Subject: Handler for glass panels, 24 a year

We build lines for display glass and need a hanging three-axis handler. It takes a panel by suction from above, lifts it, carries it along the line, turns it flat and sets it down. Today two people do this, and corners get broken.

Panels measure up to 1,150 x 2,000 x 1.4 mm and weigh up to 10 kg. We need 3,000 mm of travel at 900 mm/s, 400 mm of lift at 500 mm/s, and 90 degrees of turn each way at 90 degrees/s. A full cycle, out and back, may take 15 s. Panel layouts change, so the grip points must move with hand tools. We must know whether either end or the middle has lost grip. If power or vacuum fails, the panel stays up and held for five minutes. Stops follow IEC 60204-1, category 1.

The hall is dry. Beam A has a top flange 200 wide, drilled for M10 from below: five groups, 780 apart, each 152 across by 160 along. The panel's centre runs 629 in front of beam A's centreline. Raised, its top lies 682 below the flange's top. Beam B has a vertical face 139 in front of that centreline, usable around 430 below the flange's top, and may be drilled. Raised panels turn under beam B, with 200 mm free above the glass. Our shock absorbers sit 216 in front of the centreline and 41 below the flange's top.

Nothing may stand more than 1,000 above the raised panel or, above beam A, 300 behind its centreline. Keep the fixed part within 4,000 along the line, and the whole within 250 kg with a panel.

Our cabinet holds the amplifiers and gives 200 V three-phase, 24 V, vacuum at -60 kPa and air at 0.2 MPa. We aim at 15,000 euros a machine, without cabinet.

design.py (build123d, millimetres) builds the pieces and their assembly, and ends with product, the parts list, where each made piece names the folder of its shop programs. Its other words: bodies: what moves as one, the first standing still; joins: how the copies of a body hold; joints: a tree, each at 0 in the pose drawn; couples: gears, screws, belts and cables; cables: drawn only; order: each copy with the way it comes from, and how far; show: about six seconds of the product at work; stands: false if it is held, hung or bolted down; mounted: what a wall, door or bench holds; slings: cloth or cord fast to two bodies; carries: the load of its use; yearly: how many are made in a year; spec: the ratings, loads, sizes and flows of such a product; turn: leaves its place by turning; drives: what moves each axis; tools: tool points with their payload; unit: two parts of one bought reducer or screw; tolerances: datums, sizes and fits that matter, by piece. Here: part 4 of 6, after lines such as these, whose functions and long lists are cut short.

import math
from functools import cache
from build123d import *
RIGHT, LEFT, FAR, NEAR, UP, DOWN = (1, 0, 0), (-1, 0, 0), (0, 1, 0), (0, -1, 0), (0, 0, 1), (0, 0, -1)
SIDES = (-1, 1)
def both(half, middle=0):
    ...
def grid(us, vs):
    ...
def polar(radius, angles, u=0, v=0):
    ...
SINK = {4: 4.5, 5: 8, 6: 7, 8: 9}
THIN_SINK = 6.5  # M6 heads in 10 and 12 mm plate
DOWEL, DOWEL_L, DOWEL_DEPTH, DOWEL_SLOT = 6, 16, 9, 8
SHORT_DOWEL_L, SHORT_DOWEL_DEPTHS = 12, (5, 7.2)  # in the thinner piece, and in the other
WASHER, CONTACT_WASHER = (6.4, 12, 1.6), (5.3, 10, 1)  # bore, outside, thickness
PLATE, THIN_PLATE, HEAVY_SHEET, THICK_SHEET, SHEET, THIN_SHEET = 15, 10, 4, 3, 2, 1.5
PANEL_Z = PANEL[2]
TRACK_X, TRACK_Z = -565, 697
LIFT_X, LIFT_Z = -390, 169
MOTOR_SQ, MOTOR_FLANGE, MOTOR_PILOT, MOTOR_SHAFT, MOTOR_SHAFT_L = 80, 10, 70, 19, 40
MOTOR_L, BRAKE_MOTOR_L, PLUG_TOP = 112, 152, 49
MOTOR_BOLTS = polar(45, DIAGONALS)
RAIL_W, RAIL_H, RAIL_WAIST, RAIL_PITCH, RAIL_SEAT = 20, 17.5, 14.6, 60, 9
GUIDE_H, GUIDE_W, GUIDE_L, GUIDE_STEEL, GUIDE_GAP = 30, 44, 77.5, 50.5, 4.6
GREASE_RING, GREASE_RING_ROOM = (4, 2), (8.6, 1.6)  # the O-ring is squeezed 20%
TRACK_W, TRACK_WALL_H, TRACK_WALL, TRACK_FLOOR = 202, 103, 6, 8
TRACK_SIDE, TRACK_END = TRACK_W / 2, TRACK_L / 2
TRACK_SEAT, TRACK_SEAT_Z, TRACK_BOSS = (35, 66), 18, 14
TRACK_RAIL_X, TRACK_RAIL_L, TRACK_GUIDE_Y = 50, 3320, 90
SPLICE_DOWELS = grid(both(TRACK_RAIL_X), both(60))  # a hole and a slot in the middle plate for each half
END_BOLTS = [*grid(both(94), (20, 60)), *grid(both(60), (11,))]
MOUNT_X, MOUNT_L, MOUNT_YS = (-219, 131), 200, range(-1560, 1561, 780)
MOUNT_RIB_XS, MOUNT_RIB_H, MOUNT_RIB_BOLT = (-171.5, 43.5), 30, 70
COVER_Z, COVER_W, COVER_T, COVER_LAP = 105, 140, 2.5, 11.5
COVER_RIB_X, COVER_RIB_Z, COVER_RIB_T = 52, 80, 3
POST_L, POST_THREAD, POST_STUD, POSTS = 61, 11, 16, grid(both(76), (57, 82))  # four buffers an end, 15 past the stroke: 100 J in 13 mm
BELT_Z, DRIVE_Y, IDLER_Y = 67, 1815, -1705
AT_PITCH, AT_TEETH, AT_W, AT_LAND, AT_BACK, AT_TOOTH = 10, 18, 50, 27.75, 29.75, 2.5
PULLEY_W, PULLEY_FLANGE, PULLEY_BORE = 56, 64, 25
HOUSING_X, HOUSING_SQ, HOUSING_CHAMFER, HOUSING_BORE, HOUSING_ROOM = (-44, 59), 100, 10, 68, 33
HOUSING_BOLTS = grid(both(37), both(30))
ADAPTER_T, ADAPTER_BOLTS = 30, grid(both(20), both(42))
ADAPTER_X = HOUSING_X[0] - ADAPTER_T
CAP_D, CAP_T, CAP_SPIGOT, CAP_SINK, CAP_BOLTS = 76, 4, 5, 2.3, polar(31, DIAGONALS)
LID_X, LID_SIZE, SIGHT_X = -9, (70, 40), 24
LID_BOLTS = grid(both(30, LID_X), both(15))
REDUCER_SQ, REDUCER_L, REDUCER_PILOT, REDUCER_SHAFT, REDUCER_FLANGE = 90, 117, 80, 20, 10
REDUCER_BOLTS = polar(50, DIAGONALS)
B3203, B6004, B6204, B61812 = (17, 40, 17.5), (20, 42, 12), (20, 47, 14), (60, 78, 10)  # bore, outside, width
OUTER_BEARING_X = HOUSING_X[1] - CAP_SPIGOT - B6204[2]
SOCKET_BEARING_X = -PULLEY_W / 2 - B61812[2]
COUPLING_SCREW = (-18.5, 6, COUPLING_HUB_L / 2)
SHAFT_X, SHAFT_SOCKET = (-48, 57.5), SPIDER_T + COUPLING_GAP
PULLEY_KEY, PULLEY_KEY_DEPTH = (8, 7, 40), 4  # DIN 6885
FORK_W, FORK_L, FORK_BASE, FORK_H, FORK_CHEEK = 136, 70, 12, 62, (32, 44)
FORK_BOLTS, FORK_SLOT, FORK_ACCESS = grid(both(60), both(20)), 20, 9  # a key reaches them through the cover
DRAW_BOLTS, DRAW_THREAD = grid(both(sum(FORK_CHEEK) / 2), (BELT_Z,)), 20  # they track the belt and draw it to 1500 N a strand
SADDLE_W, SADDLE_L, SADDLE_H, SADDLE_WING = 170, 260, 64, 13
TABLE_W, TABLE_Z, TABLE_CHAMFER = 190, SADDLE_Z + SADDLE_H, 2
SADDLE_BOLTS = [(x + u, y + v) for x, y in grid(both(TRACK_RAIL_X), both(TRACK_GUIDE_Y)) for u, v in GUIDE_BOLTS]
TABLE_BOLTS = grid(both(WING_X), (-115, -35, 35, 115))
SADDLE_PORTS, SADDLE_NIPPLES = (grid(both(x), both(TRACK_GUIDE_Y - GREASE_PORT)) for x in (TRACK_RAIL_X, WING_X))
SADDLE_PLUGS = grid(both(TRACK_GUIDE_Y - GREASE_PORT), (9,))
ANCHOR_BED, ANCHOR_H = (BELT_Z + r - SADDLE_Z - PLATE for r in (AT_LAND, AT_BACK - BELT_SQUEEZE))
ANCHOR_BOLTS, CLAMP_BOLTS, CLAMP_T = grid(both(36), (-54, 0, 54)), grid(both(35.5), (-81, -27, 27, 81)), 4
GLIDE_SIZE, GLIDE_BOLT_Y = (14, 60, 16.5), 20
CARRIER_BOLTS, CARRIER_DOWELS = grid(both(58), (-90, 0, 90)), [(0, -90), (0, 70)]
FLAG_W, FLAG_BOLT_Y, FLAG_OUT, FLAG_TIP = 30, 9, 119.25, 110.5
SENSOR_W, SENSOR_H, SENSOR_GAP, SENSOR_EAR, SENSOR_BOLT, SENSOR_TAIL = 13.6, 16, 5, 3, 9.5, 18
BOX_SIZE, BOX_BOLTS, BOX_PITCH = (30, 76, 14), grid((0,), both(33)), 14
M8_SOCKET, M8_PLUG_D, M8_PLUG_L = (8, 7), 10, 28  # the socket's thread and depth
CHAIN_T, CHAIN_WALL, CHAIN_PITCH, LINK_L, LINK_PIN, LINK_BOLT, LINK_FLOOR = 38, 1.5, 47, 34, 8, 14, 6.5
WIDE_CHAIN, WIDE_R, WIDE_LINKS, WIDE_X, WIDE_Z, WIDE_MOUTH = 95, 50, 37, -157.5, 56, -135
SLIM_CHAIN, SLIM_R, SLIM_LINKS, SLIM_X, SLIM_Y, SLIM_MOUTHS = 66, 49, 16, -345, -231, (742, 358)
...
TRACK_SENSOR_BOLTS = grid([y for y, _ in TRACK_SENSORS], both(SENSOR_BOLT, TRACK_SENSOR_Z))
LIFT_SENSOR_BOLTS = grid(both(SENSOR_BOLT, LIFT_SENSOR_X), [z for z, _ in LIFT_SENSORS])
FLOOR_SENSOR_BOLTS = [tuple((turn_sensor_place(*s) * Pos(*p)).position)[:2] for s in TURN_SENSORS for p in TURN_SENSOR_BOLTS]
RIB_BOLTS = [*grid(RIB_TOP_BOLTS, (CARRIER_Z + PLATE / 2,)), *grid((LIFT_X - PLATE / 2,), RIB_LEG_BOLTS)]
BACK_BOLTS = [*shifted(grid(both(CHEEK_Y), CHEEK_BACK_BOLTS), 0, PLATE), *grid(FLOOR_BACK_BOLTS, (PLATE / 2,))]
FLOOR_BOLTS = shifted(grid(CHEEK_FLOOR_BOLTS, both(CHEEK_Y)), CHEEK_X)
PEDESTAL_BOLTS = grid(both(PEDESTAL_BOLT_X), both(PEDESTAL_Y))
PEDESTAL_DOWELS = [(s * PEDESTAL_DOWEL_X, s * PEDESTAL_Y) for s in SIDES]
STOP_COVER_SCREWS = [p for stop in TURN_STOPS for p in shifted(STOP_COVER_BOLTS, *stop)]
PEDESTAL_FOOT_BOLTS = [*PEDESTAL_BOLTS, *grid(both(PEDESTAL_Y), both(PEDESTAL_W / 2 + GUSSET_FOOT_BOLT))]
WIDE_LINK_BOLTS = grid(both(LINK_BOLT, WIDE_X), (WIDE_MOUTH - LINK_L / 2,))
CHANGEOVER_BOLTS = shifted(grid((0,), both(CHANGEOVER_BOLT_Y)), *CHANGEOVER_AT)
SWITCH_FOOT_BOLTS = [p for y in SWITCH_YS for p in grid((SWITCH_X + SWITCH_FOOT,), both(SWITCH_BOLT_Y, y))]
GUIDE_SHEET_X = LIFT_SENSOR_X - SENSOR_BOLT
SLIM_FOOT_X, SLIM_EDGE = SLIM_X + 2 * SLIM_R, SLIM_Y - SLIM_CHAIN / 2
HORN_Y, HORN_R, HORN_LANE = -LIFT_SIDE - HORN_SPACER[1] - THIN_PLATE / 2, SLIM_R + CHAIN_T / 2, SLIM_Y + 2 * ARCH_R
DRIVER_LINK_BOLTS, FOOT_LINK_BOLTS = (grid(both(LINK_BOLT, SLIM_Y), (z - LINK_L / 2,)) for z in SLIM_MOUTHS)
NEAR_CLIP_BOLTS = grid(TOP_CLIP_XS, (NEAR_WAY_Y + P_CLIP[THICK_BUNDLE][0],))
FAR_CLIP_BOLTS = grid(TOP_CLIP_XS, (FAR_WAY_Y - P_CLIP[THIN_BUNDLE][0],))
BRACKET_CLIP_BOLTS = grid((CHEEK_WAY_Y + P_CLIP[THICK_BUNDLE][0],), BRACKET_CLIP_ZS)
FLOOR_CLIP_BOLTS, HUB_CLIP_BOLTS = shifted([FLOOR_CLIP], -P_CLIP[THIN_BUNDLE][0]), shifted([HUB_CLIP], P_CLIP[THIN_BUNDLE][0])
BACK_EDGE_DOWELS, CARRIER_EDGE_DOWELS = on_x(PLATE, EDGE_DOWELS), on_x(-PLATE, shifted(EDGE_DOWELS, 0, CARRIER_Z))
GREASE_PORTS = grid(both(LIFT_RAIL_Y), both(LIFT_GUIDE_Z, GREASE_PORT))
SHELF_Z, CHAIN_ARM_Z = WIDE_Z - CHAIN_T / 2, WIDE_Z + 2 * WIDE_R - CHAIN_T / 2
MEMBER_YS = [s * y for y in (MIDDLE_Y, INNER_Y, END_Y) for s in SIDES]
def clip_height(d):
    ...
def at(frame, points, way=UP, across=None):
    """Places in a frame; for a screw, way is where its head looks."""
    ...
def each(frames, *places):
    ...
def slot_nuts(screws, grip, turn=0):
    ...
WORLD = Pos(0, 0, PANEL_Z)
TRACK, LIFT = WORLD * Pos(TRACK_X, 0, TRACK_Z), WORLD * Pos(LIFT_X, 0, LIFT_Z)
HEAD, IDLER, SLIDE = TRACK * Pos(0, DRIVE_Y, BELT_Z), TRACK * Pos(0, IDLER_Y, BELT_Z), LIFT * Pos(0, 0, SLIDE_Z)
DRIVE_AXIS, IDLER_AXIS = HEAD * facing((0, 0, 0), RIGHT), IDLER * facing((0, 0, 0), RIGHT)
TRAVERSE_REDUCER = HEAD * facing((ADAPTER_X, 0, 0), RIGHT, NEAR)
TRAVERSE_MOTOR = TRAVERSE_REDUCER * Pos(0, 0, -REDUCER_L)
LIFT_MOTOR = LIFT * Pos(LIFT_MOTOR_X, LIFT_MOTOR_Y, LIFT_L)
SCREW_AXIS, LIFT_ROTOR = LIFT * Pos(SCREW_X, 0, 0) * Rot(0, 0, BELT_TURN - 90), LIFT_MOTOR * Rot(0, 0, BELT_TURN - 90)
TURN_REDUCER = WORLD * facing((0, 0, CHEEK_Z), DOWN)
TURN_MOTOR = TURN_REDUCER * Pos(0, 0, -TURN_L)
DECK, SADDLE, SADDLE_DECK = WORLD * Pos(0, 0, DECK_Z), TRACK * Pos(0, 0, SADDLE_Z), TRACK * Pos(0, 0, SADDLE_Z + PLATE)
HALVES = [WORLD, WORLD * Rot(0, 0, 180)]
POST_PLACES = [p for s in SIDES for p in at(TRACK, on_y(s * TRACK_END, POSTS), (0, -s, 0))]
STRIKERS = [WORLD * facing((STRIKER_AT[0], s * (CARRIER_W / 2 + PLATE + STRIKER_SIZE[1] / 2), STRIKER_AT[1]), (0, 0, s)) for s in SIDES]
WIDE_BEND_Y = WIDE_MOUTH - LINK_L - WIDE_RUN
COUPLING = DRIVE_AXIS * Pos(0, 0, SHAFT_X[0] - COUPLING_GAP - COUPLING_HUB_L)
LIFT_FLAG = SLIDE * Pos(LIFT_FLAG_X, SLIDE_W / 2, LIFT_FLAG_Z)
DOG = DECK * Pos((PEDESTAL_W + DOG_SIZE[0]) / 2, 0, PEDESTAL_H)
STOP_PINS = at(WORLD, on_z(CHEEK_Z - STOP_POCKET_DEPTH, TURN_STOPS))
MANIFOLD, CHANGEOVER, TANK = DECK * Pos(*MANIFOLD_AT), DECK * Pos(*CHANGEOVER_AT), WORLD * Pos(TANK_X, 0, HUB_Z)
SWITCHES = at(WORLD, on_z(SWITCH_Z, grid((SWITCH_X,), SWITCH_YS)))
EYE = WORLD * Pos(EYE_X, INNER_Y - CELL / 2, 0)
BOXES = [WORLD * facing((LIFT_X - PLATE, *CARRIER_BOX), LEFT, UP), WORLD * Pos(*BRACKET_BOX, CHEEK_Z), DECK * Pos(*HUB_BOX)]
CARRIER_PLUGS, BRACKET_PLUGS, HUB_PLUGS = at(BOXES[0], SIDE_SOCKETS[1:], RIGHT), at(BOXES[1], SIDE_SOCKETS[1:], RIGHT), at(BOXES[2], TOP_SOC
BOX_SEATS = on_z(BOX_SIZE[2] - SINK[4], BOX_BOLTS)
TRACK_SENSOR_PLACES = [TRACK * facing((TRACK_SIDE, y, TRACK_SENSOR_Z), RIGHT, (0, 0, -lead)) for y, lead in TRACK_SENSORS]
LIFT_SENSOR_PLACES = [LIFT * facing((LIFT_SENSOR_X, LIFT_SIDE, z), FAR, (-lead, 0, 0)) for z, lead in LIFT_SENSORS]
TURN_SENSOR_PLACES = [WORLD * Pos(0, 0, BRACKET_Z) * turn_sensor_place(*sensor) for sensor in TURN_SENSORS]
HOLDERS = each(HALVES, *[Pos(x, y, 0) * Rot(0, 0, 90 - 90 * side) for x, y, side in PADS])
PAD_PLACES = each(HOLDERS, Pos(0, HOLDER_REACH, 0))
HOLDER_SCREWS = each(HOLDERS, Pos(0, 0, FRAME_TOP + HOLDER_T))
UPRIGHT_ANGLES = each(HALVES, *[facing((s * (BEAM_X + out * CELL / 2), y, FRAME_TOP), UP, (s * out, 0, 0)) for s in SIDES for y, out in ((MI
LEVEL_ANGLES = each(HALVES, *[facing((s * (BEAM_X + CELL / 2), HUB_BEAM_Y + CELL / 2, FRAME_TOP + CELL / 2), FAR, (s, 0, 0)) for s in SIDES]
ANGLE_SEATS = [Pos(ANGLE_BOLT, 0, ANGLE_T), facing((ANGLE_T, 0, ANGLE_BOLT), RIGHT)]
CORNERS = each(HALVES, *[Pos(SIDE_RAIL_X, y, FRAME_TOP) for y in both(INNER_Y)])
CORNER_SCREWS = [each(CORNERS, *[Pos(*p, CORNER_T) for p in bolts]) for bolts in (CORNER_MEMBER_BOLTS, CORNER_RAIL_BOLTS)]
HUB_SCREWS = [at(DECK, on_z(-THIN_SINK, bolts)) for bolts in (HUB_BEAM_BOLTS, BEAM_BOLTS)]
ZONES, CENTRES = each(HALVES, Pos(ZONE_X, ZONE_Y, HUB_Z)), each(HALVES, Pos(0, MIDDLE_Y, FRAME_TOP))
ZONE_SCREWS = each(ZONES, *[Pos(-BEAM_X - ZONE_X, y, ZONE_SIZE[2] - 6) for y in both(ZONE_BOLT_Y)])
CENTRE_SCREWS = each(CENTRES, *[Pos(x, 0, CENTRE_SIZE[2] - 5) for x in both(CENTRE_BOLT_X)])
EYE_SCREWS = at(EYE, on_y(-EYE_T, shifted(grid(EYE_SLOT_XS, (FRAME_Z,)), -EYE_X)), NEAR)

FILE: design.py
ZONE_OUTLETS = [*(facing((ZONE_SIZE[0] / 2, y, ZONE_PORT_Z), RIGHT) for y in ZONE_PORTS), facing((ZONE_GALLERY, ZONE_SIZE[1] / 2, ZONE_PORT_Z), FAR)]
ZONE_ELBOWS = [p for zone in ZONES for p in at(zone, on_z(ZONE_SIZE[2], ZONE_TOP_PORTS), UP, LEFT)]
CENTRE_PORTS = [*(facing((s * CENTRE_SIZE[0] / 2, y, CENTRE_PORT_Z), (s, 0, 0)) for s in SIDES for y in both(CENTRE_OUTLET_Y)),
                *(facing((x, -CENTRE_SIZE[1] / 2, CENTRE_PORT_Z), NEAR) for x in both(CENTRE_INLET_X))]
CHANGEOVER_PORTS = [*at(CHANGEOVER, on_y(CHANGEOVER_SIZE[1] / 2, CHANGEOVER_INLETS), FAR), *at(CHANGEOVER, on_y(-CHANGEOVER_SIZE[1] / 2, [CHANGEOVER_OUTLET]), NEAR)]
MANIFOLD_PORTS, SWITCH_PORTS = at(MANIFOLD, on_y(MANIFOLD_SIZE[1] / 2, MANIFOLD_INLETS), FAR), each(SWITCHES, facing((-25, 0, 0), LEFT))
CHECK_VALVE, VACUUM_INLET = (CHANGEOVER_PORTS[0] * Pos(0, 0, z) for z in (TEE_L, TEE_L + CHECK_VALVE_L))
TANK_PORTS = [CHANGEOVER_PORTS[0] * facing((TEE_SQ / 2, 0, TEE_PORT), RIGHT), TANK * facing(TANK_PORT, RIGHT)]
NEAR_CLIPS = at(WORLD, on_z(CARRIER_Z + PLATE, grid(TOP_CLIP_XS, (NEAR_WAY_Y,))), UP, FAR)
FAR_CLIPS = at(WORLD, on_z(CARRIER_Z + PLATE, grid(TOP_CLIP_XS, (FAR_WAY_Y,))), UP, NEAR)
BRACKET_CLIPS = at(WORLD, on_x(CHEEK_X, grid((CHEEK_WAY_Y,), BRACKET_CLIP_ZS)), RIGHT)
CLIP_LEGS = 2 * P_CLIP_T + 0.2
TUBE_CLIPS = [holder * Pos(-side * math.copysign(TUBE_CLIP_IN, x), 0, FRAME_Z) for holder, (x, _, side) in zip(HOLDERS, PADS * 2) if x]
EARTH_WASHERS = [TRACK * facing((-TRACK_SIDE, *TRACK_EARTH), LEFT, NEAR), *at(WORLD, [(*CARRIER_EARTH, CARRIER_Z + PLATE), (*BRACKET_EARTH, CHEEK_Z)], UP, LEFT)]
EARTH_RINGS = each(EARTH_WASHERS, Pos(0, 0, CONTACT_WASHER[2]))
EARTH_SCREWS = each(EARTH_RINGS, Pos(0, 0, 0.8))
CORE = CELL / 2 - SLOT_DEPTH
ALONG_Y = Rot(0, 0, 90)

TIE_SCREWS = each(HALVES, *[facing((x, y + CORE, FRAME_Z), FAR) for x, y in [(0, INNER_Y), (0, -MIDDLE_Y), *grid(both(LONG_TIE_X), (MIDDLE_Y,))]])
CROSS_NUTS = [*slot_nuts(HOLDER_SCREWS, HOLDER_T), *slot_nuts(each(UPRIGHT_ANGLES + LEVEL_ANGLES, ANGLE_SEATS[0]), ANGLE_T),
              *slot_nuts(CORNER_SCREWS[0], CORNER_T), *slot_nuts(HUB_SCREWS[0], THIN_PLATE - THIN_SINK), *slot_nuts(EYE_SCREWS, EYE_T)]
LENGTHWISE_NUTS = [*slot_nuts(each(UPRIGHT_ANGLES, ANGLE_SEATS[1]), ANGLE_T), *slot_nuts(each(LEVEL_ANGLES, ANGLE_SEATS[1]), ANGLE_T, 90),
                   *slot_nuts(CORNER_SCREWS[1], CORNER_T, 90), *slot_nuts(HUB_SCREWS[1], THIN_PLATE - THIN_SINK, 90)]

BODIES = {
    "track": {
        "Mounting plate": at(TRACK, on_z(0, grid((0,), MOUNT_YS))),
        "Mounting rib": at(TRACK, on_z(-PLATE, grid(MOUNT_RIB_XS, MOUNT_YS))),
        "Mounting rib screw": [p for y in MOUNT_YS for p in at(TRACK, on_z(-SINK[8], grid(MOUNT_RIB_XS, both(MOUNT_RIB_BOLT, y))))],
        "Track idler half": [TRACK],
        "Track drive half": [TRACK],
        "Track screw": at(TRACK, on_z(TRACK_FLOOR, TRACK_BOLTS)),
        "Splice dowel": at(TRACK, on_z(-DOWEL_DEPTH, SPLICE_DOWELS)),
        "Traverse rail": at(TRACK, on_z(TRACK_SEAT_Z, grid(both(TRACK_RAIL_X), (0,)))),
        "Traverse rail screw": at(TRACK, on_z(TRACK_SEAT_Z + RAIL_SEAT, TRACK_RAIL_BOLTS)),
        "Idler fork": at(TRACK, [(0, IDLER_Y, TRACK_SEAT_Z)]),
        "Fork washer": at(TRACK, on_z(TRACK_SEAT_Z + FORK_BASE, shifted(FORK_BOLTS, 0, IDLER_Y))),
        "Fork screw": at(TRACK, on_z(TRACK_SEAT_Z + FORK_BASE + WASHER[2], shifted(FORK_BOLTS, 0, IDLER_Y))),
        "Idler axle": [IDLER_AXIS * Pos(0, 0, -FORK_CHEEK[1])],
        "Idler spacer": [IDLER * facing((s * PULLEY_W / 2, 0, 0), (s, 0, 0)) for s in SIDES],
        "Idler circlip": [IDLER_AXIS * Pos(0, 0, FORK_CHEEK[1] + 0.1)],
        "Idler bearing inner ring": [IDLER * facing((s * PULLEY_W / 2, 0, 0), (-s, 0, 0)) for s in SIDES],
        "Idler end plate": at(TRACK, [(0, -TRACK_END, 0)], UP, LEFT),
        "Idler end screw": at(TRACK, on_y(SINK[5] - PLATE - TRACK_END, END_BOLTS), NEAR),
        "Draw screw": at(TRACK, on_y(SINK[6] - PLATE - TRACK_END, DRAW_BOLTS), NEAR),
        "Idler end cap": at(TRACK, [(0, -TRACK_END, 0)], UP, LEFT),
        "Drive end plate": at(TRACK, [(0, TRACK_END, 0)]),
        "Drive end screw": at(TRACK, on_y(TRACK_END + PLATE - SINK[5], END_BOLTS), FAR),
        "Pulley housing": [HEAD],
        "Housing screw": at(HEAD, on_y(SINK[6] - PLATE - HOUSING_SQ / 2, HOUSING_BOLTS), NEAR),
        "Reducer adapter": at(HEAD, [(ADAPTER_X, 0, 0)]),
        "Adapter screw": at(HEAD, on_x(ADAPTER_X + SINK[6], ADAPTER_BOLTS), LEFT),
        "Socket bearing outer ring": [DRIVE_AXIS * Pos(0, 0, SOCKET_BEARING_X)],
        "Locating bearing outer ring": [DRIVE_AXIS * Pos(0, 0, OUTER_BEARING_X)],
        "Bearing cap": [DRIVE_AXIS * Pos(0, 0, HOUSING_X[1])],
        "Bearing cap screw": at(HEAD, on_x(HOUSING_X[1] + CAP_T - CAP_SINK, CAP_BOLTS), RIGHT),
        "Inspection lid": at(HEAD, [(LID_X, HOUSING_SQ / 2, 0)], FAR),
        "Lid screw": at(HEAD, on_y(HOUSING_SQ / 2 + THIN_SHEET, LID_BOLTS), FAR),
        "Traverse reducer": [TRAVERSE_REDUCER],
        "Traverse reducer screw": at(TRAVERSE_REDUCER, on_z(-REDUCER_FLANGE, REDUCER_BOLTS), DOWN),
        "Traverse motor": [TRAVERSE_MOTOR],
        "Traverse motor screw": at(TRAVERSE_MOTOR, on_z(-MOTOR_FLANGE, MOTOR_BOLTS), DOWN),
        "Traverse belt": [IDLER_AXIS * Pos(0, 0, -AT_W / 2)],
        "Track cover": at(TRACK, [(0, 0, COVER_Z)]),
        "Track cover screw": at(TRACK, on_z(COVER_Z + COVER_T, COVER_BOLTS)),
        "Traverse sensor": TRACK_SENSOR_PLACES,
        "Traverse sensor screw": at(TRACK, on_x(TRACK_SIDE + SENSOR_EAR, TRACK_SENSOR_BOLTS), RIGHT),
        "Chain shelf": at(TRACK, [(-TRACK_SIDE, 0, 0)]),
        "Shelf screw": at(TRACK, on_x(-TRACK_SIDE - SHEET, SHELF_BOLTS), LEFT),
        "Cable tray": at(TRACK, [(-TRACK_SIDE, 0, 0)]),
        "Tray screw": at(TRACK, on_x(-TRACK_SIDE - SHEET, TRAY_BOLTS), LEFT),
        "Tray grommet": at(TRACK, on_z(TRAY_Z + SHEET, [TRAY_HOLE])),
        "Track lead clip": at(TRACK, on_x(TRACK_SIDE, grid(TRACK_CLIP_YS, (TRACK_LEAD_Z,))), RIGHT, UP),
        "Track earth washer": [EARTH_WASHERS[0]],
        "Track earth ring": [EARTH_RINGS[0]],
        "Track earth sleeve": [EARTH_RINGS[0]],
        "Track earth screw": [EARTH_SCREWS[0]],
        "Base connector": at(TRACK, [(WIDE_X, PLUG_Y, SHELF_Z)]),
        "Shelf end link": at(TRACK, [(WIDE_X, WIDE_MOUTH, WIDE_Z)], RIGHT),
        "Shelf link screw": at(TRACK, on_z(SHELF_Z - SHEET, WIDE_LINK_BOLTS + shifted(PLUG_BOLTS, WIDE_X, PLUG_Y)), DOWN),
        "Traverse cable chain": at(TRACK, [(WIDE_X, WIDE_BEND_Y, WIDE_Z + WIDE_R)], RIGHT),
        "Steady rail": at(WORLD, [(STEADY_X, 0, STEADY_Z)]),
        "Stop post": POST_PLACES,
        "Post stud, thread lock": each(POST_PLACES, Pos(0, 0, POST_STUD / 2 + 1)),
        "Traverse buffer": each(POST_PLACES, Pos(0, 0, POST_L)),
    },
    "idler": {
        "Idler pulley": [IDLER_AXIS],
        "Idler bearing outer ring": [IDLER * facing((s * PULLEY_W / 2, 0, 0), (-s, 0, 0)) for s in SIDES],
    },

    "drive pulley": {
        "Pulley shaft": [DRIVE_AXIS],
        "Drive pulley": [DRIVE_AXIS],
        "Pulley key": at(DRIVE_AXIS, [(PULLEY_BORE / 2 - PULLEY_KEY_DEPTH, 0, 0)], RIGHT, UP),
        "Pulley circlip": [DRIVE_AXIS * Pos(0, 0, PULLEY_W / 2)],
        "Shaft circlip": [DRIVE_AXIS * Pos(0, 0, OUTER_BEARING_X + B6204[2])],
        "Socket bearing inner ring": [DRIVE_AXIS * Pos(0, 0, SOCKET_BEARING_X)],
        "Locating bearing inner ring": [DRIVE_AXIS * Pos(0, 0, OUTER_BEARING_X)],
        "Traverse reducer output": [DRIVE_AXIS * Pos(0, 0, ADAPTER_X)],
        "Coupling hub": [COUPLING],
        "Coupling screw": at(COUPLING, [COUPLING_SCREW], FAR),
        "Coupling spider": [DRIVE_AXIS * Pos(0, 0, SHAFT_X[0])],
    },
    "traverse rotor": {
        "Traverse motor rotor": [TRAVERSE_MOTOR],
        "Traverse reducer input": [TRAVERSE_MOTOR],
    },
    "carrier": {
        "Traverse block": [p for s in SIDES for p in at(TRACK, on_z(TRACK_SEAT_Z, grid(both(TRACK_RAIL_X), (s * TRACK_GUIDE_Y,))), UP, (-s, 0, 0))],
        "Traverse saddle": [SADDLE],
        "Saddle screw": at(SADDLE_DECK, on_z(-SINK[5], SADDLE_BOLTS)),
        "Saddle O-ring": at(SADDLE, on_z(-GREASE_RING_ROOM[1] / 2, SADDLE_PORTS)),
        "Saddle plug, thread lock": [p for s in SIDES for p in at(SADDLE, on_x(s * SADDLE_W / 2, SADDLE_PLUGS), (s, 0, 0))],
        "Saddle nipple": at(SADDLE, on_z(SADDLE_H, SADDLE_NIPPLES)),
        "Belt anchor": [SADDLE_DECK],
        "Belt anchor screw": at(SADDLE_DECK, on_z(ANCHOR_H - SINK[5], ANCHOR_BOLTS)),
        "Belt clamp": at(SADDLE_DECK, [(0, 0, ANCHOR_H)]),
        "Belt clamp screw, thread lock": at(SADDLE_DECK, on_z(ANCHOR_H + CLAMP_T, CLAMP_BOLTS)),
        "Cover glide": at(SADDLE_DECK, on_z(0, grid(both(COVER_RIB_X), (0,)))),
        "Glide screw": at(SADDLE_DECK, on_z(GLIDE_SIZE[2] - 6, grid(both(COVER_RIB_X), both(GLIDE_BOLT_Y)))),
        "Traverse table": at(TRACK, [(0, 0, TABLE_Z)]),
        "Table screw": at(TRACK, on_z(TABLE_Z + PLATE - SINK[6], TABLE_BOLTS)),
        "Table dowel": at(TRACK, on_z(TABLE_Z + PLATE - DOWEL_DEPTH, CARRIER_DOWELS)),
        "Traverse flag": [TRACK],
        "Traverse flag screw": at(TRACK, on_x(TABLE_W / 2 + THIN_SHEET, grid(both(FLAG_BOLT_Y), (TABLE_Z + PLATE / 2,))), RIGHT),
        "Chain arm": [TRACK],
        "Chain arm screw, thread lock": at(TRACK, on_x(-TABLE_W / 2 - THICK_SHEET, grid(CHAIN_ARM_BOLTS, (TABLE_Z + PLATE / 2,))), LEFT),
        "Arm end link": at(TRACK, [(WIDE_X, WIDE_MOUTH, WIDE_Z + 2 * WIDE_R)], RIGHT),
        "Arm link screw": at(TRACK, on_z(CHAIN_ARM_Z - THICK_SHEET, WIDE_LINK_BOLTS), DOWN),
        "Carrier top": at(TRACK, [(0, 0, TABLE_Z + PLATE)]),
        "Carrier top screw, thread lock": at(TRACK, on_z(TABLE_Z + 2 * PLATE - SINK[8], CARRIER_BOLTS)),
        "Carrier back": at(WORLD, [(LIFT_X, 0, 0)]),
        "Carrier back screw": at(WORLD, on_x(LIFT_X - SINK[6], grid(FLOOR_BACK_BOLTS, (CARRIER_Z + PLATE / 2,))), RIGHT),
        "Carrier dowel": at(WORLD * Pos(LIFT_X - DOWEL_DEPTH, 0, 0), CARRIER_EDGE_DOWELS, RIGHT),
        "Near rib": at(WORLD, [(LIFT_X, -CARRIER_W / 2, CARRIER_Z)]),
        "Far rib": at(WORLD, [(LIFT_X, CARRIER_W / 2, CARRIER_Z)]),
        "Near rib screw": at(WORLD, on_y(SINK[6] - PLATE - CARRIER_W / 2, RIB_BOLTS), NEAR),
        "Far rib screw": at(WORLD, on_y(CARRIER_W / 2 + PLATE - SINK[6], RIB_BOLTS), FAR),
        "Striker block": STRIKERS,
        "Striker screw": [p for striker in STRIKERS for p in at(striker, on_y(-STRIKER_SIZE[1] / 2 - PLATE, STRIKER_BOLTS), NEAR)],
        "Steady pad": at(WORLD, [(LIFT_X - CARRIER_LEG, 0, STEADY_Z)]),
        "Steady pad screw": at(WORLD, on_x(LIFT_X - CARRIER_LEG, STEADY_PAD_BOLTS), LEFT),
        "Steady block": at(WORLD, on_x(STEADY_X, grid(both(STEADY_Y), (STEADY_Z,)))),
        "Steady block screw": at(WORLD, on_x(LIFT_X - SINK[8], STEADY_BOLTS), RIGHT),
        "Carrier junction box": BOXES[:1],
        "Carrier box screw": at(BOXES[0], BOX_SEATS),
        "Carrier lead plug": CARRIER_PLUGS,
        "Near clip band": NEAR_CLIPS,
        "Near clip liner": NEAR_CLIPS,
        "Far clip band": FAR_CLIPS,
        "Far clip liner": FAR_CLIPS,
        "Carrier clip screw": at(WORLD, on_z(CARRIER_Z + PLATE + CLIP_LEGS, NEAR_CLIP_BOLTS + FAR_CLIP_BOLTS)),
        "Lift lead clip": at(WORLD, on_x(LIFT_X, grid(LEAD_HOLE[:1], LIFT_CLIP_ZS)), RIGHT),
        "Carrier earth washer": [EARTH_WASHERS[1]],
        "Carrier earth ring": [EARTH_RINGS[1]],
        "Carrier earth sleeve": [EARTH_RINGS[1]],
        "Carrier earth screw": [EARTH_SCREWS[1]],
        "Lift body": [LIFT],
        "Lift body screw": at(LIFT, on_x(-PLATE, LIFT_BOLTS), LEFT),
        "Lift body dowel": at(LIFT, on_x(-SHORT_DOWEL_DEPTHS[1], LIFT_DOWELS), RIGHT),
        "Lift rail": at(LIFT, on_x(LIFT_SEAT_X, grid(both(LIFT_RAIL_Y), (LIFT_RAIL_Z,))), RIGHT),
        "Lift rail screw": at(LIFT, on_x(LIFT_SEAT_X + RAIL_SEAT, LIFT_RAIL_BOLTS), RIGHT),
        "Fixed bearing block": at(LIFT, [(SCREW_X, 0, LIFT_L - THRUST_NIP - HEAD_BLOCK_T)]),
        "Thrust pair outer ring": [SCREW_AXIS * Pos(0, 0, SCREW_THREAD[1])],
        "Floating bearing block": at(LIFT, [(SCREW_X, 0, 0)]),
        "Floating bearing outer ring": [SCREW_AXIS * Pos(0, 0, SCREW_THREAD[0] - B6004[2])],
        "Lift foot plate": [LIFT],
        "Foot plate screw": at(LIFT, on_z(-FOOT_T, LIFT_END_BOLTS), DOWN),
        "Floating block screw": at(LIFT, on_z(FOOT_BLOCK_SINK - FOOT_T, shifted(BLOCK_BOLTS, SCREW_X)), DOWN),
        "Lower buffer": at(LIFT, on_z(0, BUFFERS)),
        "Upper buffer": at(LIFT, on_z(LIFT_L, BUFFERS), DOWN),
        "Lift motor plate": at(LIFT, [(0, 0, LIFT_L)]),
        "Motor plate screw": at(LIFT, on_z(LIFT_L + HEAD_T, LIFT_END_BOLTS)),
        "Bearing block screw, thread lock": at(LIFT, on_z(LIFT_L + HEAD_T - THIN_SINK, shifted(BLOCK_BOLTS, SCREW_X))),
        "Lift cover": [LIFT],
        "Lift cover top screw": at(LIFT, on_z(LIFT_L + HEAD_T - SINK[4], LIFT_COVER_BOLTS)),
        "Lift cover foot screw": at(LIFT, on_z(-FOOT_T, LIFT_COVER_BOLTS), DOWN),
        "Lift motor": [LIFT_MOTOR],
        "Lift motor screw": at(LIFT_MOTOR, on_z(-MOTOR_FLANGE, MOTOR_BOLTS), DOWN),
        "Lift motor washer": at(LIFT_MOTOR, on_z(HEAD_T, MOTOR_BOLTS)),
        "Lift motor nut, thread lock": at(LIFT_MOTOR, on_z(HEAD_T + WASHER[2], MOTOR_BOLTS)),
        "Lift belt": [SCREW_AXIS * Pos(0, 0, HTD_Z + HTD_HUB + 2.5) * ALONG_Y],
        "Belt case": at(LIFT, [(0, 0, LIFT_L)]),
        "Case end screw": at(LIFT, [(CASE_END_BOLT, -LIFT_SIDE - THIN_SHEET, LIFT_L + HEAD_T / 2)], NEAR),
        "Case front screw": at(LIFT, on_x(HEAD_X[1] + THIN_SHEET, grid(CASE_FRONT_BOLTS, (LIFT_L + HEAD_T / 2,))), RIGHT),
        "Lift sensor": LIFT_SENSOR_PLACES,
        "Lift sensor screw": at(LIFT, on_y(LIFT_SIDE + SENSOR_EAR, LIFT_SENSOR_BOLTS), FAR),
        "Chain guide": at(WORLD, [(LIFT_X, -LIFT_SIDE, 0)]),
        "Chain guide screw, thread lock": at(WORLD, on_y(-LIFT_SIDE - THICK_SHEET, grid((LIFT_X + GUIDE_SHEET_X,), GUIDE_SHEET_BOLTS)), NEAR),
        "Horn spacer": at(WORLD, [(SLIM_X, -LIFT_SIDE, 0)]),
        "Chain horn": at(WORLD, [(SLIM_X + SLIM_R, HORN_Y, SLIM_BEND_Z)]),
        "Horn screw": at(WORLD, on_y(HORN_Y - THIN_PLATE / 2 + THIN_SINK, grid((SLIM_X,), HORN_BOLTS)), NEAR),
        "Horn strap": at(WORLD, on_y(HORN_Y, grid((SLIM_FOOT_X + (CHAIN_T - HORN_W) / 2,), HORN_STRAPS))),
        "Chain foot": at(WORLD, [(SLIM_FOOT_X + CHAIN_T / 2, 0, 0)]),
        "Chain foot screw, thread lock": at(WORLD, on_x(SLIM_FOOT_X + CHAIN_T / 2 + HEAVY_SHEET, grid((HORN_Y,), FOOT_BOLTS)), RIGHT),
        "Foot end link": at(WORLD, [(SLIM_FOOT_X, SLIM_Y, SLIM_MOUTHS[1])], FAR, UP),
        "Foot link screw": at(WORLD, on_x(SLIM_FOOT_X + CHAIN_T / 2 + HEAVY_SHEET, FOOT_LINK_BOLTS), RIGHT),
        "Lift cable chain": at(WORLD, [(SLIM_X + SLIM_R, SLIM_Y, SLIM_BEND_Z)], FAR, UP),
    },
    "ball screw": {
        "Ball screw": [SCREW_AXIS],
        "Thrust pair inner ring": [SCREW_AXIS * Pos(0, 0, SCREW_THREAD[1])],
        "Floating bearing inner ring": [SCREW_AXIS * Pos(0, 0, SCREW_THREAD[0] - B6004[2])],
        "Foot circlip": [SCREW_AXIS * Pos(0, 0, SCREW_THREAD[0] - B6004[2] - 1.2)],
        "Bearing lock nut": [SCREW_AXIS * Pos(0, 0, LIFT_L)],
        "Driven pulley": [SCREW_AXIS * Pos(0, 0, HTD_Z)],
        "Driven pulley key": at(SCREW_AXIS, [(SCREW_END_D / 2 - 3, 0, HTD_Z + HTD_L / 2)], RIGHT, UP),
        "Driven pulley set screw, thread lock": at(SCREW_AXIS, [(0, SCREW_END_D / 2 + 8, HTD_Z + HTD_HUB / 2)], FAR),
    },
    "lift rotor": {
        "Lift motor rotor": [LIFT_ROTOR],
        "Motor pulley": [LIFT_ROTOR * Pos(0, 0, HTD_Z - LIFT_L)],
        "Motor pulley set screw, thread lock": at(LIFT_ROTOR, [(0, MOTOR_SHAFT / 2 + 8, HTD_Z - LIFT_L + HTD_HUB / 2)], FAR),
    },
    "bracket": {
        "Lift block": at(SLIDE, on_x(LIFT_SEAT_X, grid(both(LIFT_RAIL_Y), both(LIFT_GUIDE_Z))), RIGHT),
        "Ball nut": at(LIFT, [(SCREW_X, 0, NUT_Z)]),
        "Nut housing": at(LIFT, [(SCREW_X, 0, NUT_Z)]),
        "Nut flange screw": at(LIFT, on_z(NUT_Z - NUT_FLANGE_T, shifted(NUT_BOLTS, SCREW_X)), DOWN),
        "Lift slide": [SLIDE],
        "Slide screw": at(SLIDE, on_x(SLIDE_DECK - SINK[5], SLIDE_BOLTS), RIGHT),
        "Nut housing screw": at(LIFT, on_x(SLIDE_DECK - SINK[6], shifted(NUT_HOUSING_BOLTS, 0, NUT_Z)), RIGHT),
        "Grease nipple": [p for s in SIDES for p in at(SLIDE, on_y(s * SLIDE_W / 2, NIPPLES), (0, s, 0))],
        "Grease port O-ring": at(SLIDE, on_x(LIFT_SEAT_X + GUIDE_H - GREASE_RING_ROOM[1] / 2, GREASE_PORTS), RIGHT),
        "Ball nut nipple": at(LIFT, [(SLIDE_DECK, 0, NUT_Z + NUT_PORT)], RIGHT),
        "Nut port O-ring": at(LIFT, [(LIFT_D - GREASE_RING_ROOM[1] / 2, 0, NUT_Z + NUT_PORT)], RIGHT),
        "Flag spacer": [LIFT_FLAG],
        "Lift flag": [LIFT_FLAG * Pos(0, FLAG_SPACER[1], 0)],
        "Lift flag screw": at(LIFT_FLAG, on_y(FLAG_SPACER[1] + THIN_SHEET, grid((0,), both(LIFT_FLAG_BOLT))), FAR),
        "Slide dowel": at(SLIDE, on_x(SLIDE_FACE - DOWEL_DEPTH, BRACKET_DOWELS), RIGHT),
        "Bracket back": at(WORLD, [(BRACKET_X, 0, BRACKET_Z)]),
        "Bracket screw": at(SLIDE, on_x(SLIDE_FACE + PLATE, BRACKET_BOLTS), RIGHT),
        "Bracket floor": at(WORLD, [(0, 0, BRACKET_Z)]),
        "Bracket cheek": at(WORLD, on_x(CHEEK_X, grid(both(CHEEK_Y), (CHEEK_Z,)))),
        "Bracket back screw": at(WORLD, on_x(BRACKET_X + SINK[6], shifted(BACK_BOLTS, 0, BRACKET_Z)), LEFT),
        "Bracket floor screw": at(WORLD, on_z(BRACKET_Z + SINK[6], FLOOR_BOLTS), DOWN),
        "Bracket floor dowel": at(WORLD, on_x(CHEEK_X + DOWEL_DEPTH, shifted(EDGE_DOWELS, 0, BRACKET_Z)), LEFT),
        "Chain driver": [WORLD],
        "Chain driver screw, thread lock": at(WORLD, on_y(-BRACKET_W / 2 - HEAVY_SHEET, grid((BRACKET_X + PLATE / 2,), DRIVER_BOLTS)), NEAR),
        "Driver end link": at(WORLD, [(SLIM_X, SLIM_Y, SLIM_MOUTHS[0])], FAR, UP),
        "Driver link screw": at(WORLD, on_x(SLIM_X + CHAIN_T / 2 + HEAVY_SHEET, DRIVER_LINK_BOLTS), RIGHT),
        "Bracket clip band": BRACKET_CLIPS,
        "Bracket clip liner": BRACKET_CLIPS,
        "Bracket clip screw": at(WORLD, on_x(CHEEK_X + CLIP_LEGS, BRACKET_CLIP_BOLTS), RIGHT),
        "Bracket earth washer": [EARTH_WASHERS[2]],
        "Bracket earth ring": [EARTH_RINGS[2]],
        "Bracket earth sleeve": [EARTH_RINGS[2]],
        "Bracket earth screw": [EARTH_SCREWS[2]],
        "Turn reducer": [TURN_REDUCER],
        "Turn reducer screw": at(WORLD, on_z(CHEEK_Z + TURN_FLANGE_T, TURN_BOLTS)),
        "Turn motor": [TURN_MOTOR],
        "Turn motor screw": at(TURN_MOTOR, on_z(-MOTOR_FLANGE, MOTOR_BOLTS), DOWN),
        "Turn sensor": TURN_SENSOR_PLACES,
        "Turn sensor screw": at(WORLD, on_z(BRACKET_Z - SENSOR_EAR, FLOOR_SENSOR_BOLTS), DOWN),
        "Stop pin": STOP_PINS,
        "Stop pad": each(STOP_PINS, Pos((STOP_POCKET[0] + STOP_SHOE[0]) / 2, 0, 0)),
        "Stop cover": at(WORLD, on_z(CHEEK_Z, TURN_STOPS)),
        "Stop cover screw": at(WORLD, on_z(CHEEK_Z + STOP_COVER_T, STOP_COVER_SCREWS)),
        "Bracket junction box": BOXES[1:2],
        "Bracket box screw": at(BOXES[1], BOX_SEATS),
        "Bracket lead plug": BRACKET_PLUGS,
        "Floor clip band": at(WORLD, on_z(BRACKET_Z, [FLOOR_CLIP]), DOWN, LEFT),
        "Floor clip liner": at(WORLD, on_z(BRACKET_Z, [FLOOR_CLIP]), DOWN, LEFT),
        "Floor clip screw": at(WORLD, on_z(BRACKET_Z - CLIP_LEGS, FLOOR_CLIP_BOLTS), DOWN),
    },
    "turn rotor": {
        "Turn motor rotor": [TURN_MOTOR],
        "Turn reducer input": [TURN_MOTOR],
    },
    "gripper": {
        "Turn reducer flange": [TURN_REDUCER],
        "Pedestal top": at(DECK, [(0, 0, PEDESTAL_H)]),
        "Centring ring": at(DECK, [(0, 0, PEDESTAL_H + THIN_PLATE / 2)]),
        "Flange dowel": at(DECK, on_z(PEDESTAL_H + THIN_PLATE - SHORT_DOWEL_DEPTHS[0], [OUTPUT_PIN])),
        "Flange screw": at(DECK, on_z(PEDESTAL_H, OUTPUT_BOLTS), DOWN),
        "Pedestal side": each(HALVES, Pos(0, PEDESTAL_Y, DECK_Z)),
        "Pedestal gusset": each(HALVES, *[Pos(x, PEDESTAL_W / 2, DECK_Z) for x in both(PEDESTAL_Y)]),
        "Gusset screw": each(HALVES, *[facing((x, PEDESTAL_W / 2 - PLATE + SINK[6], DECK_Z + GUSSET_BOLT_Z), NEAR) for x in both(PEDESTAL_Y)]),
        "Pedestal top screw, thread lock": at(DECK, on_z(PEDESTAL_H + THIN_PLATE - THIN_SINK, PEDESTAL_BOLTS)),
        "Pedestal foot screw, thread lock": at(WORLD, on_z(HUB_Z + THIN_SINK, PEDESTAL_FOOT_BOLTS), DOWN),
        "Pedestal foot dowel": at(DECK, on_z(-SHORT_DOWEL_DEPTHS[0], PEDESTAL_DOWELS)),
        "Pedestal top dowel": at(DECK, on_z(PEDESTAL_H - SHORT_DOWEL_DEPTHS[1], PEDESTAL_DOWELS)),
        "Stop dog": [DOG],
        "Dog screw": at(DOG, on_x(DOG_WING[0] - DOG_SIZE[0] / 2, DOG_BOLTS), RIGHT),
        "Dog dowel": at(DOG, on_x(DOG_WING[0] - DOG_SIZE[0] / 2 - DOWEL_L, DOG_DOWELS), RIGHT),
        "Turn flag": [DOG],
        "Turn flag screw": at(DOG, on_z(-THIN_SHEET, grid((0,), both(DOG_FLAG_Y))), DOWN),
        "Hub plate": at(WORLD, [(0, 0, HUB_Z)]),
        "Hub screw, thread lock": HUB_SCREWS[0] + HUB_SCREWS[1],
        "Hub beam": each(HALVES, Pos(0, HUB_BEAM_Y, BEAM_Z)),
        "Long beam": each(HALVES, *[Pos(x, HUB_BEAM_Y + (CELL + BEAM_L) / 2, BEAM_Z) * ALONG_Y for x in both(BEAM_X)]),
        "Side profile": each(HALVES, Pos(SIDE_RAIL_X, 0, FRAME_Z) * ALONG_Y),
        "End member": each(HALVES, Pos(0, END_Y, FRAME_Z)),
        "Inner member": each(HALVES, Pos(0, INNER_Y, FRAME_Z)),
        "Middle member": each(HALVES, Pos(0, MIDDLE_Y, FRAME_Z)),
        "Long tie": each(HALVES, Pos(LONG_TIE_X, 0, FRAME_Z) * ALONG_Y),
        "Short tie": each(HALVES, Pos(0, (MIDDLE_Y + INNER_Y) / 2, FRAME_Z) * ALONG_Y),
        "Member barrel nut": each(HALVES, *[Pos(MEMBER_L / 2 - BARREL_IN, y, FRAME_Z) for y in MEMBER_YS]),
        "Member screw": each(HALVES, *[facing((SIDE_RAIL_X + CORE, y, FRAME_Z), RIGHT) for y in MEMBER_YS]),
        "Tie barrel nut": each(TIE_SCREWS, facing((0, 0, -CORE - CELL / 2 - BARREL_IN), FAR, UP)),
        "Tie screw": TIE_SCREWS,
        "Side profile cap": each(HALVES, *[Pos(x, SIDE_RAIL_L / 2, FRAME_Z) * ALONG_Y for x in both(SIDE_RAIL_X)]),
        "Long beam cap": each(HALVES, *[Pos(x, HUB_BEAM_Y + CELL / 2 + BEAM_L, BEAM_Z) * ALONG_Y for x in both(BEAM_X)]),
        "Hub beam cap": each(HALVES, *[Pos(HUB_BEAM_L / 2, y, BEAM_Z) for y in both(HUB_BEAM_Y)]),
        "Corner bracket": UPRIGHT_ANGLES + LEVEL_ANGLES,
        "Corner bracket screw, thread lock": each(UPRIGHT_ANGLES + LEVEL_ANGLES, *ANGLE_SEATS),
        "Corner plate": CORNERS,
        "Corner plate screw, thread lock": CORNER_SCREWS[0] + CORNER_SCREWS[1],
        "Cross slot nut": CROSS_NUTS,
        "Lengthwise slot nut": LENGTHWISE_NUTS,
        "Tube clip": TUBE_CLIPS,
        "Tube strap": each(HALVES, facing((0, TUBE_STRAP_Y, FRAME_Z), NEAR)),
        "Pad holder": each(HOLDERS, Pos(0, 0, FRAME_TOP)),
        "Holder screw": HOLDER_SCREWS,
        "Pad bush": PAD_PLACES,
        "Pad nut": each(PAD_PLACES, Pos(0, 0, FRAME_TOP + HOLDER_T)),
        "Zone block": ZONES,
        "Zone block screw": ZONE_SCREWS,
        "Zone slot nut": slot_nuts(ZONE_SCREWS, ZONE_SIZE[2] - 6, 90),
        "Gallery plug, thread lock": each(ZONES, facing((ZONE_GALLERY, -ZONE_SIZE[1] / 2, ZONE_PORT_Z), NEAR)),
        "Zone elbow": ZONE_ELBOWS,
        "Zone fitting": each(ZONES, *ZONE_OUTLETS),
        "Centre block": CENTRES,
        "Centre block screw": CENTRE_SCREWS,
        "Centre slot nut": slot_nuts(CENTRE_SCREWS, CENTRE_SIZE[2] - 5),
        "Centre fitting": each(CENTRES, *CENTRE_PORTS),
        "Valve manifold": [MANIFOLD],
        "Manifold screw": at(MANIFOLD, on_z(MANIFOLD_SIZE[2] - 1, MANIFOLD_BOLTS)),
        "Changeover valve": [CHANGEOVER],
        "Changeover screw": at(DECK, on_z(SHEET, CHANGEOVER_BOLTS)),
        "Vacuum tee": CHANGEOVER_PORTS[:1],
        "Tee fitting": TANK_PORTS[:1],
        "Check valve": [CHECK_VALVE],
        "Vacuum inlet fitting": [VACUUM_INLET],
        "Valve fitting": [CHANGEOVER_PORTS[2], *MANIFOLD_PORTS, *SWITCH_PORTS],
        "Pilot tee": CHANGEOVER_PORTS[1:2],
        "Vacuum reservoir": [TANK],
        "Reservoir screw": at(TANK, on_z(-THICK_SHEET, TANK_BOLTS), DOWN),
        "Reservoir fitting": TANK_PORTS[1:],
        "Switch bracket": at(DECK, on_z(0, grid((SWITCH_X,), SWITCH_YS))),
        "Switch bracket screw": at(DECK, on_z(THIN_SHEET, SWITCH_FOOT_BOLTS)),
        "Pressure switch": SWITCHES,

        "Pressure switch screw": [p for switch in SWITCHES for p in at(switch, on_x(-THIN_SHEET, grid(both(SWITCH_BOLT_Y), (0,))), LEFT)],
        "Hub junction box": BOXES[2:],
        "Hub box screw": at(BOXES[2], BOX_SEATS),
        "Hub lead plug": HUB_PLUGS,
        "Hub clip spacer": at(DECK, on_z(0, HUB_CLIP_BOLTS)),
        "Hub clip band": at(DECK, on_z(HUB_CLIP_SPACER[2], [HUB_CLIP])),
        "Hub clip liner": at(DECK, on_z(HUB_CLIP_SPACER[2], [HUB_CLIP])),
        "Hub clip screw": at(DECK, on_z(HUB_CLIP_SPACER[2] + CLIP_LEGS, HUB_CLIP_BOLTS)),
        "Sensor bracket": [EYE],
        "Sensor bracket screw": EYE_SCREWS,
        "Panel sensor": [EYE * Pos(EYE_T, 0, 0)],
        "Panel sensor screw": at(EYE, on_x(0, EYE_BOLTS), LEFT),
        "Pad stem": PAD_PLACES,
        "Suction cup": PAD_PLACES,
        "Pad elbow": [place * Pos(0, 0, PAD_TOP) * Rot(0, 0, -90 if x else 90) for place, (x, _, _) in zip(PAD_PLACES, PADS * 2)],
        "Panel": [WORLD],
    },
}
PLACES = {name: places for body in BODIES.values() for name, places in body.items()}


def placed(name, piece):
    return [place * piece for place in PLACES[name]]


# ================================================================ Cables and tubes
POWER, SIGNAL, LEAD, EARTH, AIR = "#30343a rubber", "#4a4f57 rubber", "black rubber", "green-yellow plastic", "#a9b7c6 plastic"


def spot(place, x=0, y=0, z=0):
    """A point of a placed piece, measured like the sizes above."""
    return tuple((WORLD.inverse() * place * Pos(x, y, z)).position)


def cable(d, finish, **legs):
    """A line through corners, body by body. Corners are rounded to 3.2 d, or to a corner's own fourth figure."""
    corners = [(body, Vector(*p[:3]) + Vector(0, 0, PANEL_Z), p[3] if p[3:] else 3.2 * d) for body, points in legs.items() for p in points]
    runs = [b[1] - a[1] for a, b in zip(corners, corners[1:])]
    backs = [0, *(r * math.tan(math.radians(a.get_angle(b)) / 2) for (_, _, r), a, b in zip(corners[1:], runs, runs[1:])), 0]
    room = [min(1, run.length / max(a + b, 1)) for run, a, b in zip(runs, backs, backs[1:])]
    stops = [(*corners[0][:2], runs[0])]
    for k, (body, p, _) in enumerate(corners[1:-1]):
        back = backs[k + 1] * min(room[k], room[k + 1])
        stops += [(body, p - runs[k].normalized() * back, runs[k]), (body, p + runs[k + 1].normalized() * back, runs[k + 1])]
    stops.append((*corners[-1][:2], runs[-1]))
    stops = stops[:1] + [b for a, b in zip(stops, stops[1:]) if (b[1] - a[1]).length > 0.5]
    return {"d": d, "finish": finish, "through": [[body, [round(v, 2) for v in p], [round(v, 4) for v in way.normalized()]] for body, p, way in stops]}


def strand(across, up, legs):
    """One line of a bundle: the bundle's middle, moved aside by an offset that turns with every bend."""
    corners = [(body, Vector(*p[:3]), p[3] if p[3:] else BUNDLE_BEND) for body, points in legs.items() for p in points]
    ways = [(b[1] - a[1]).normalized() for a, b in zip(corners, corners[1:])]
    aside, moved = Vector(across, 0, up), {body: [] for body in legs}
    for (body, p, radius), a, b in zip(corners, ways[:1] + ways, ways + ways[-1:]):
        mitre, inward = (a + b).normalized(), b - a * a.dot(b)
        moved[body].append((*(p + aside - a * aside.dot(mitre) / a.dot(mitre)), radius - aside.dot(inward) / max(inward.length, 0.001)))
        aside -= mitre * 2 * aside.dot(mitre)
    return moved


CHAIN_X, LOWER_RUN, UPPER_RUN, TRAY_RUN = TRACK_X + WIDE_X, TRACK_Z + WIDE_Z, TRACK_Z + WIDE_Z + 2 * WIDE_R, TRACK_Z + TRAY_Z + SHEET + 4.5
PLUG_FRONT, PLUG_BACK = both(PLUG_SIZE[1] / 2, PLUG_Y)


def through_wide_chain(lane):
    x, turn = CHAIN_X + lane, WIDE_BEND_Y - WIDE_R
    return [(x, PLUG_FRONT, LOWER_RUN), (x, turn, LOWER_RUN, WIDE_R), (x, turn, UPPER_RUN, WIDE_R)]


def over_carrier(lane, y, d):
    return on_z(CARRIER_Z + PLATE + clip_height(d), grid((CHAIN_X + lane, DROP_X), (y,)))


def bend(points, radius):
    return [(*p, radius) for p in points]


# Down behind the carrier and the chain guide, round the horn, through the lift chain, and in through the bracket's back
TO_BRACKET = {
    "track": through_wide_chain(22),
    "carrier": [*bend(over_carrier(22, NEAR_WAY_Y, THICK_BUNDLE), ARCH_R), (DROP_X, NEAR_WAY_Y, CARRIER_WAY_Z + 17), (DUCT_X, NEAR_WAY_Y, CARRIER_WAY_Z - 17),
                (DUCT_X, NEAR_WAY_Y, 540), (DUCT_X, HORN_LANE, 440), (DUCT_X, HORN_LANE, 310), (SLIM_X, HORN_LANE, 245),
                *bend(on_z(HORN_BOTTOM + THICK_BUNDLE / 2, grid((SLIM_X, SLIM_FOOT_X), (HORN_LANE,))), SLIM_R),
                *bend(on_z(SLIM_MOUTHS[1] + ARCH_R / 2, grid((SLIM_FOOT_X,), (HORN_LANE, SLIM_Y))), ARCH_R),
                *bend(on_z(SLIM_BEND_Z - SLIM_R, grid((SLIM_FOOT_X, SLIM_X), (SLIM_Y,))), SLIM_R)],
    "bracket": [*bend(on_z(SLIM_MOUTHS[0] + ARCH_R / 2, grid((SLIM_X,), (SLIM_Y, NEAR_WAY_Y))), ARCH_R),
                (SLIM_X, NEAR_WAY_Y, BRACKET_WAY_Z), (-254, NEAR_WAY_Y, BRACKET_WAY_Z), (-254, NEAR_WAY_Y, 620),
                *on_x(CHEEK_X + clip_height(THICK_BUNDLE), grid((CHEEK_WAY_Y,), (565, CHEEK_Z + 22))), (BRACKET_BOX[0], CHEEK_WAY_Y, CHEEK_Z + 22)],
}
# Down behind the carrier, through its back, and up beside the lift motor
TO_CARRIER = {
    "track": through_wide_chain(-20),
    "carrier": [*over_carrier(-20, FAR_WAY_Y, THIN_BUNDLE), *on_z(CARRIER_WAY_Z, [(DROP_X, FAR_WAY_Y), (-355, FAR_WAY_Y), (-355, 230)]), (-355, 230, 655)],
}
# Across the bracket's floor, down through its slot, out of the clip under it, and in a free loop back into the hub's clip, which lies below at mid-turn
OVER_FLOOR, UNDER_FLOOR, OVER_HUB = CHEEK_Z + 18, BRACKET_Z - clip_height(THIN_BUNDLE), DECK_Z + HUB_CLIP_SPACER[2] + clip_height(THIN_BUNDLE)
LOOP_TOP = LOOP_BOTTOM + 2 * LOOP_BEND
FREE_LOOP = {"bracket": bend(on_x(FLOOR_CLIP[0], zip(LOOP_YS, (UNDER_FLOOR, LOOP_TOP, LOOP_TOP))), LOOP_BEND),
             "gripper": bend(on_x(HUB_CLIP[0], zip(LOOP_YS, (OVER_HUB, LOOP_BOTTOM, LOOP_BOTTOM))), LOOP_BEND)[::-1]}
LOOP = {
    "bracket": [*on_x(FLOOR_CLIP[0], zip((-70, *both(21, LOOP_WAY_Y)), (OVER_FLOOR, OVER_FLOOR, UNDER_FLOOR))), *FREE_LOOP["bracket"]],
    "gripper": [*FREE_LOOP["gripper"], (HUB_CLIP[0], HUB_CLIP[1] - 25, OVER_HUB)],
}
ROUND_EARTH, IN_SLEEVE = polar(7, range(0, 360, 60)), [(-2, -2.9), (-1.9, 4.1), (4.4, 1)]


def to_bracket(lane, d, finish, inside, **gripper):
    legs = strand(*lane, TO_BRACKET)
    legs["bracket"] += inside(*legs["bracket"].pop()[1:3])
    return cable(d, finish, **legs, **gripper)


def to_turn_motor(plug):
    x, face, height = spot(TURN_MOTOR, plug[0], PLUG_TOP, plug[1])
    return lambda y, z: [(x, y, z), (x, y, height), (x, face, height)]


def to_bracket_box(y, z):
    x, end, low = spot(BOXES[1], 0, -BOX_SIZE[1] / 2, BOX_SIZE[2] / 2)
    return [(x, y, z), (x, end - 16, low), (x, end, low)]


def to_gripper(k, d, finish, onward):
    loop = strand(*IN_SLEEVE[k], LOOP)
    (x, _, low, _), *down = loop["bracket"]
    return to_bracket(ROUND_EARTH[3 + k], d, finish, lambda y, z: [(-205, y, z), (-150, y + 28, low), (x, y + 28, low), *down], gripper=loop["gripper"] + onward)


def loop_sleeve():
    """A braided sleeve keeps the loop's three lines together, from clip to clip."""
    first, last = ((x, y + P_CLIP_W / 2 + P_CLIP_LINER, z) for (x, y), z in ((FLOOR_CLIP, UNDER_FLOOR), (HUB_CLIP, OVER_HUB)))
    return cable(THIN_BUNDLE + 1, "black plastic", bracket=[first, *FREE_LOOP["bracket"]], gripper=[*FREE_LOOP["gripper"], last])


def into_ring(k):
    return [spot(EARTH_RINGS[k], x, 0, 2) for x in (40, 11)]


def into_port(port, depth):
    x, y, z = spot(port, z=depth)
    return [(x, PEDESTAL_Y, z), (x, y, z)]


def into_plug(plug, straight=14):
    return [spot(plug, z=M8_PLUG_L + straight), spot(plug, z=M8_PLUG_L)]


def to_lift_motor(lane, d, finish, plug):
    legs, (x, face, z) = strand(*lane, TO_CARRIER), spot(LIFT_MOTOR, plug[0], PLUG_TOP, plug[1])
    legs["carrier"] += [(x, legs["carrier"][-1][1], z), (x, face, z)]
    return cable(d, finish, **legs)


def to_carrier_box(lane):
    legs, (inner, end, z) = strand(*lane, TO_CARRIER), spot(BOXES[0], 0, -BOX_SIZE[1] / 2, BOX_SIZE[2] / 2)
    x, y = legs["carrier"][1][:2]
    legs["carrier"][2:] = [(x, y, 700), (inner, end - 24, 640), (inner, end - 24, z), (inner, end, z)]
    return cable(5, SIGNAL, **legs)


def to_traverse_motor(k, d, finish, plug):
    x, y, z = spot(TRAVERSE_MOTOR, plug[0] + 8, PLUG_TOP - 2, plug[1])
    lane = CHAIN_X - 20 - 10 * k
    return cable(d, finish, track=[(x, y, z), (x, 1760, z), (x, 1700, z + 6), (lane, 1600, z + 6),
                                   (lane, 1500, TRAY_RUN), (lane, 270, TRAY_RUN), (lane, 160, LOWER_RUN), (lane, PLUG_BACK, LOWER_RUN)])
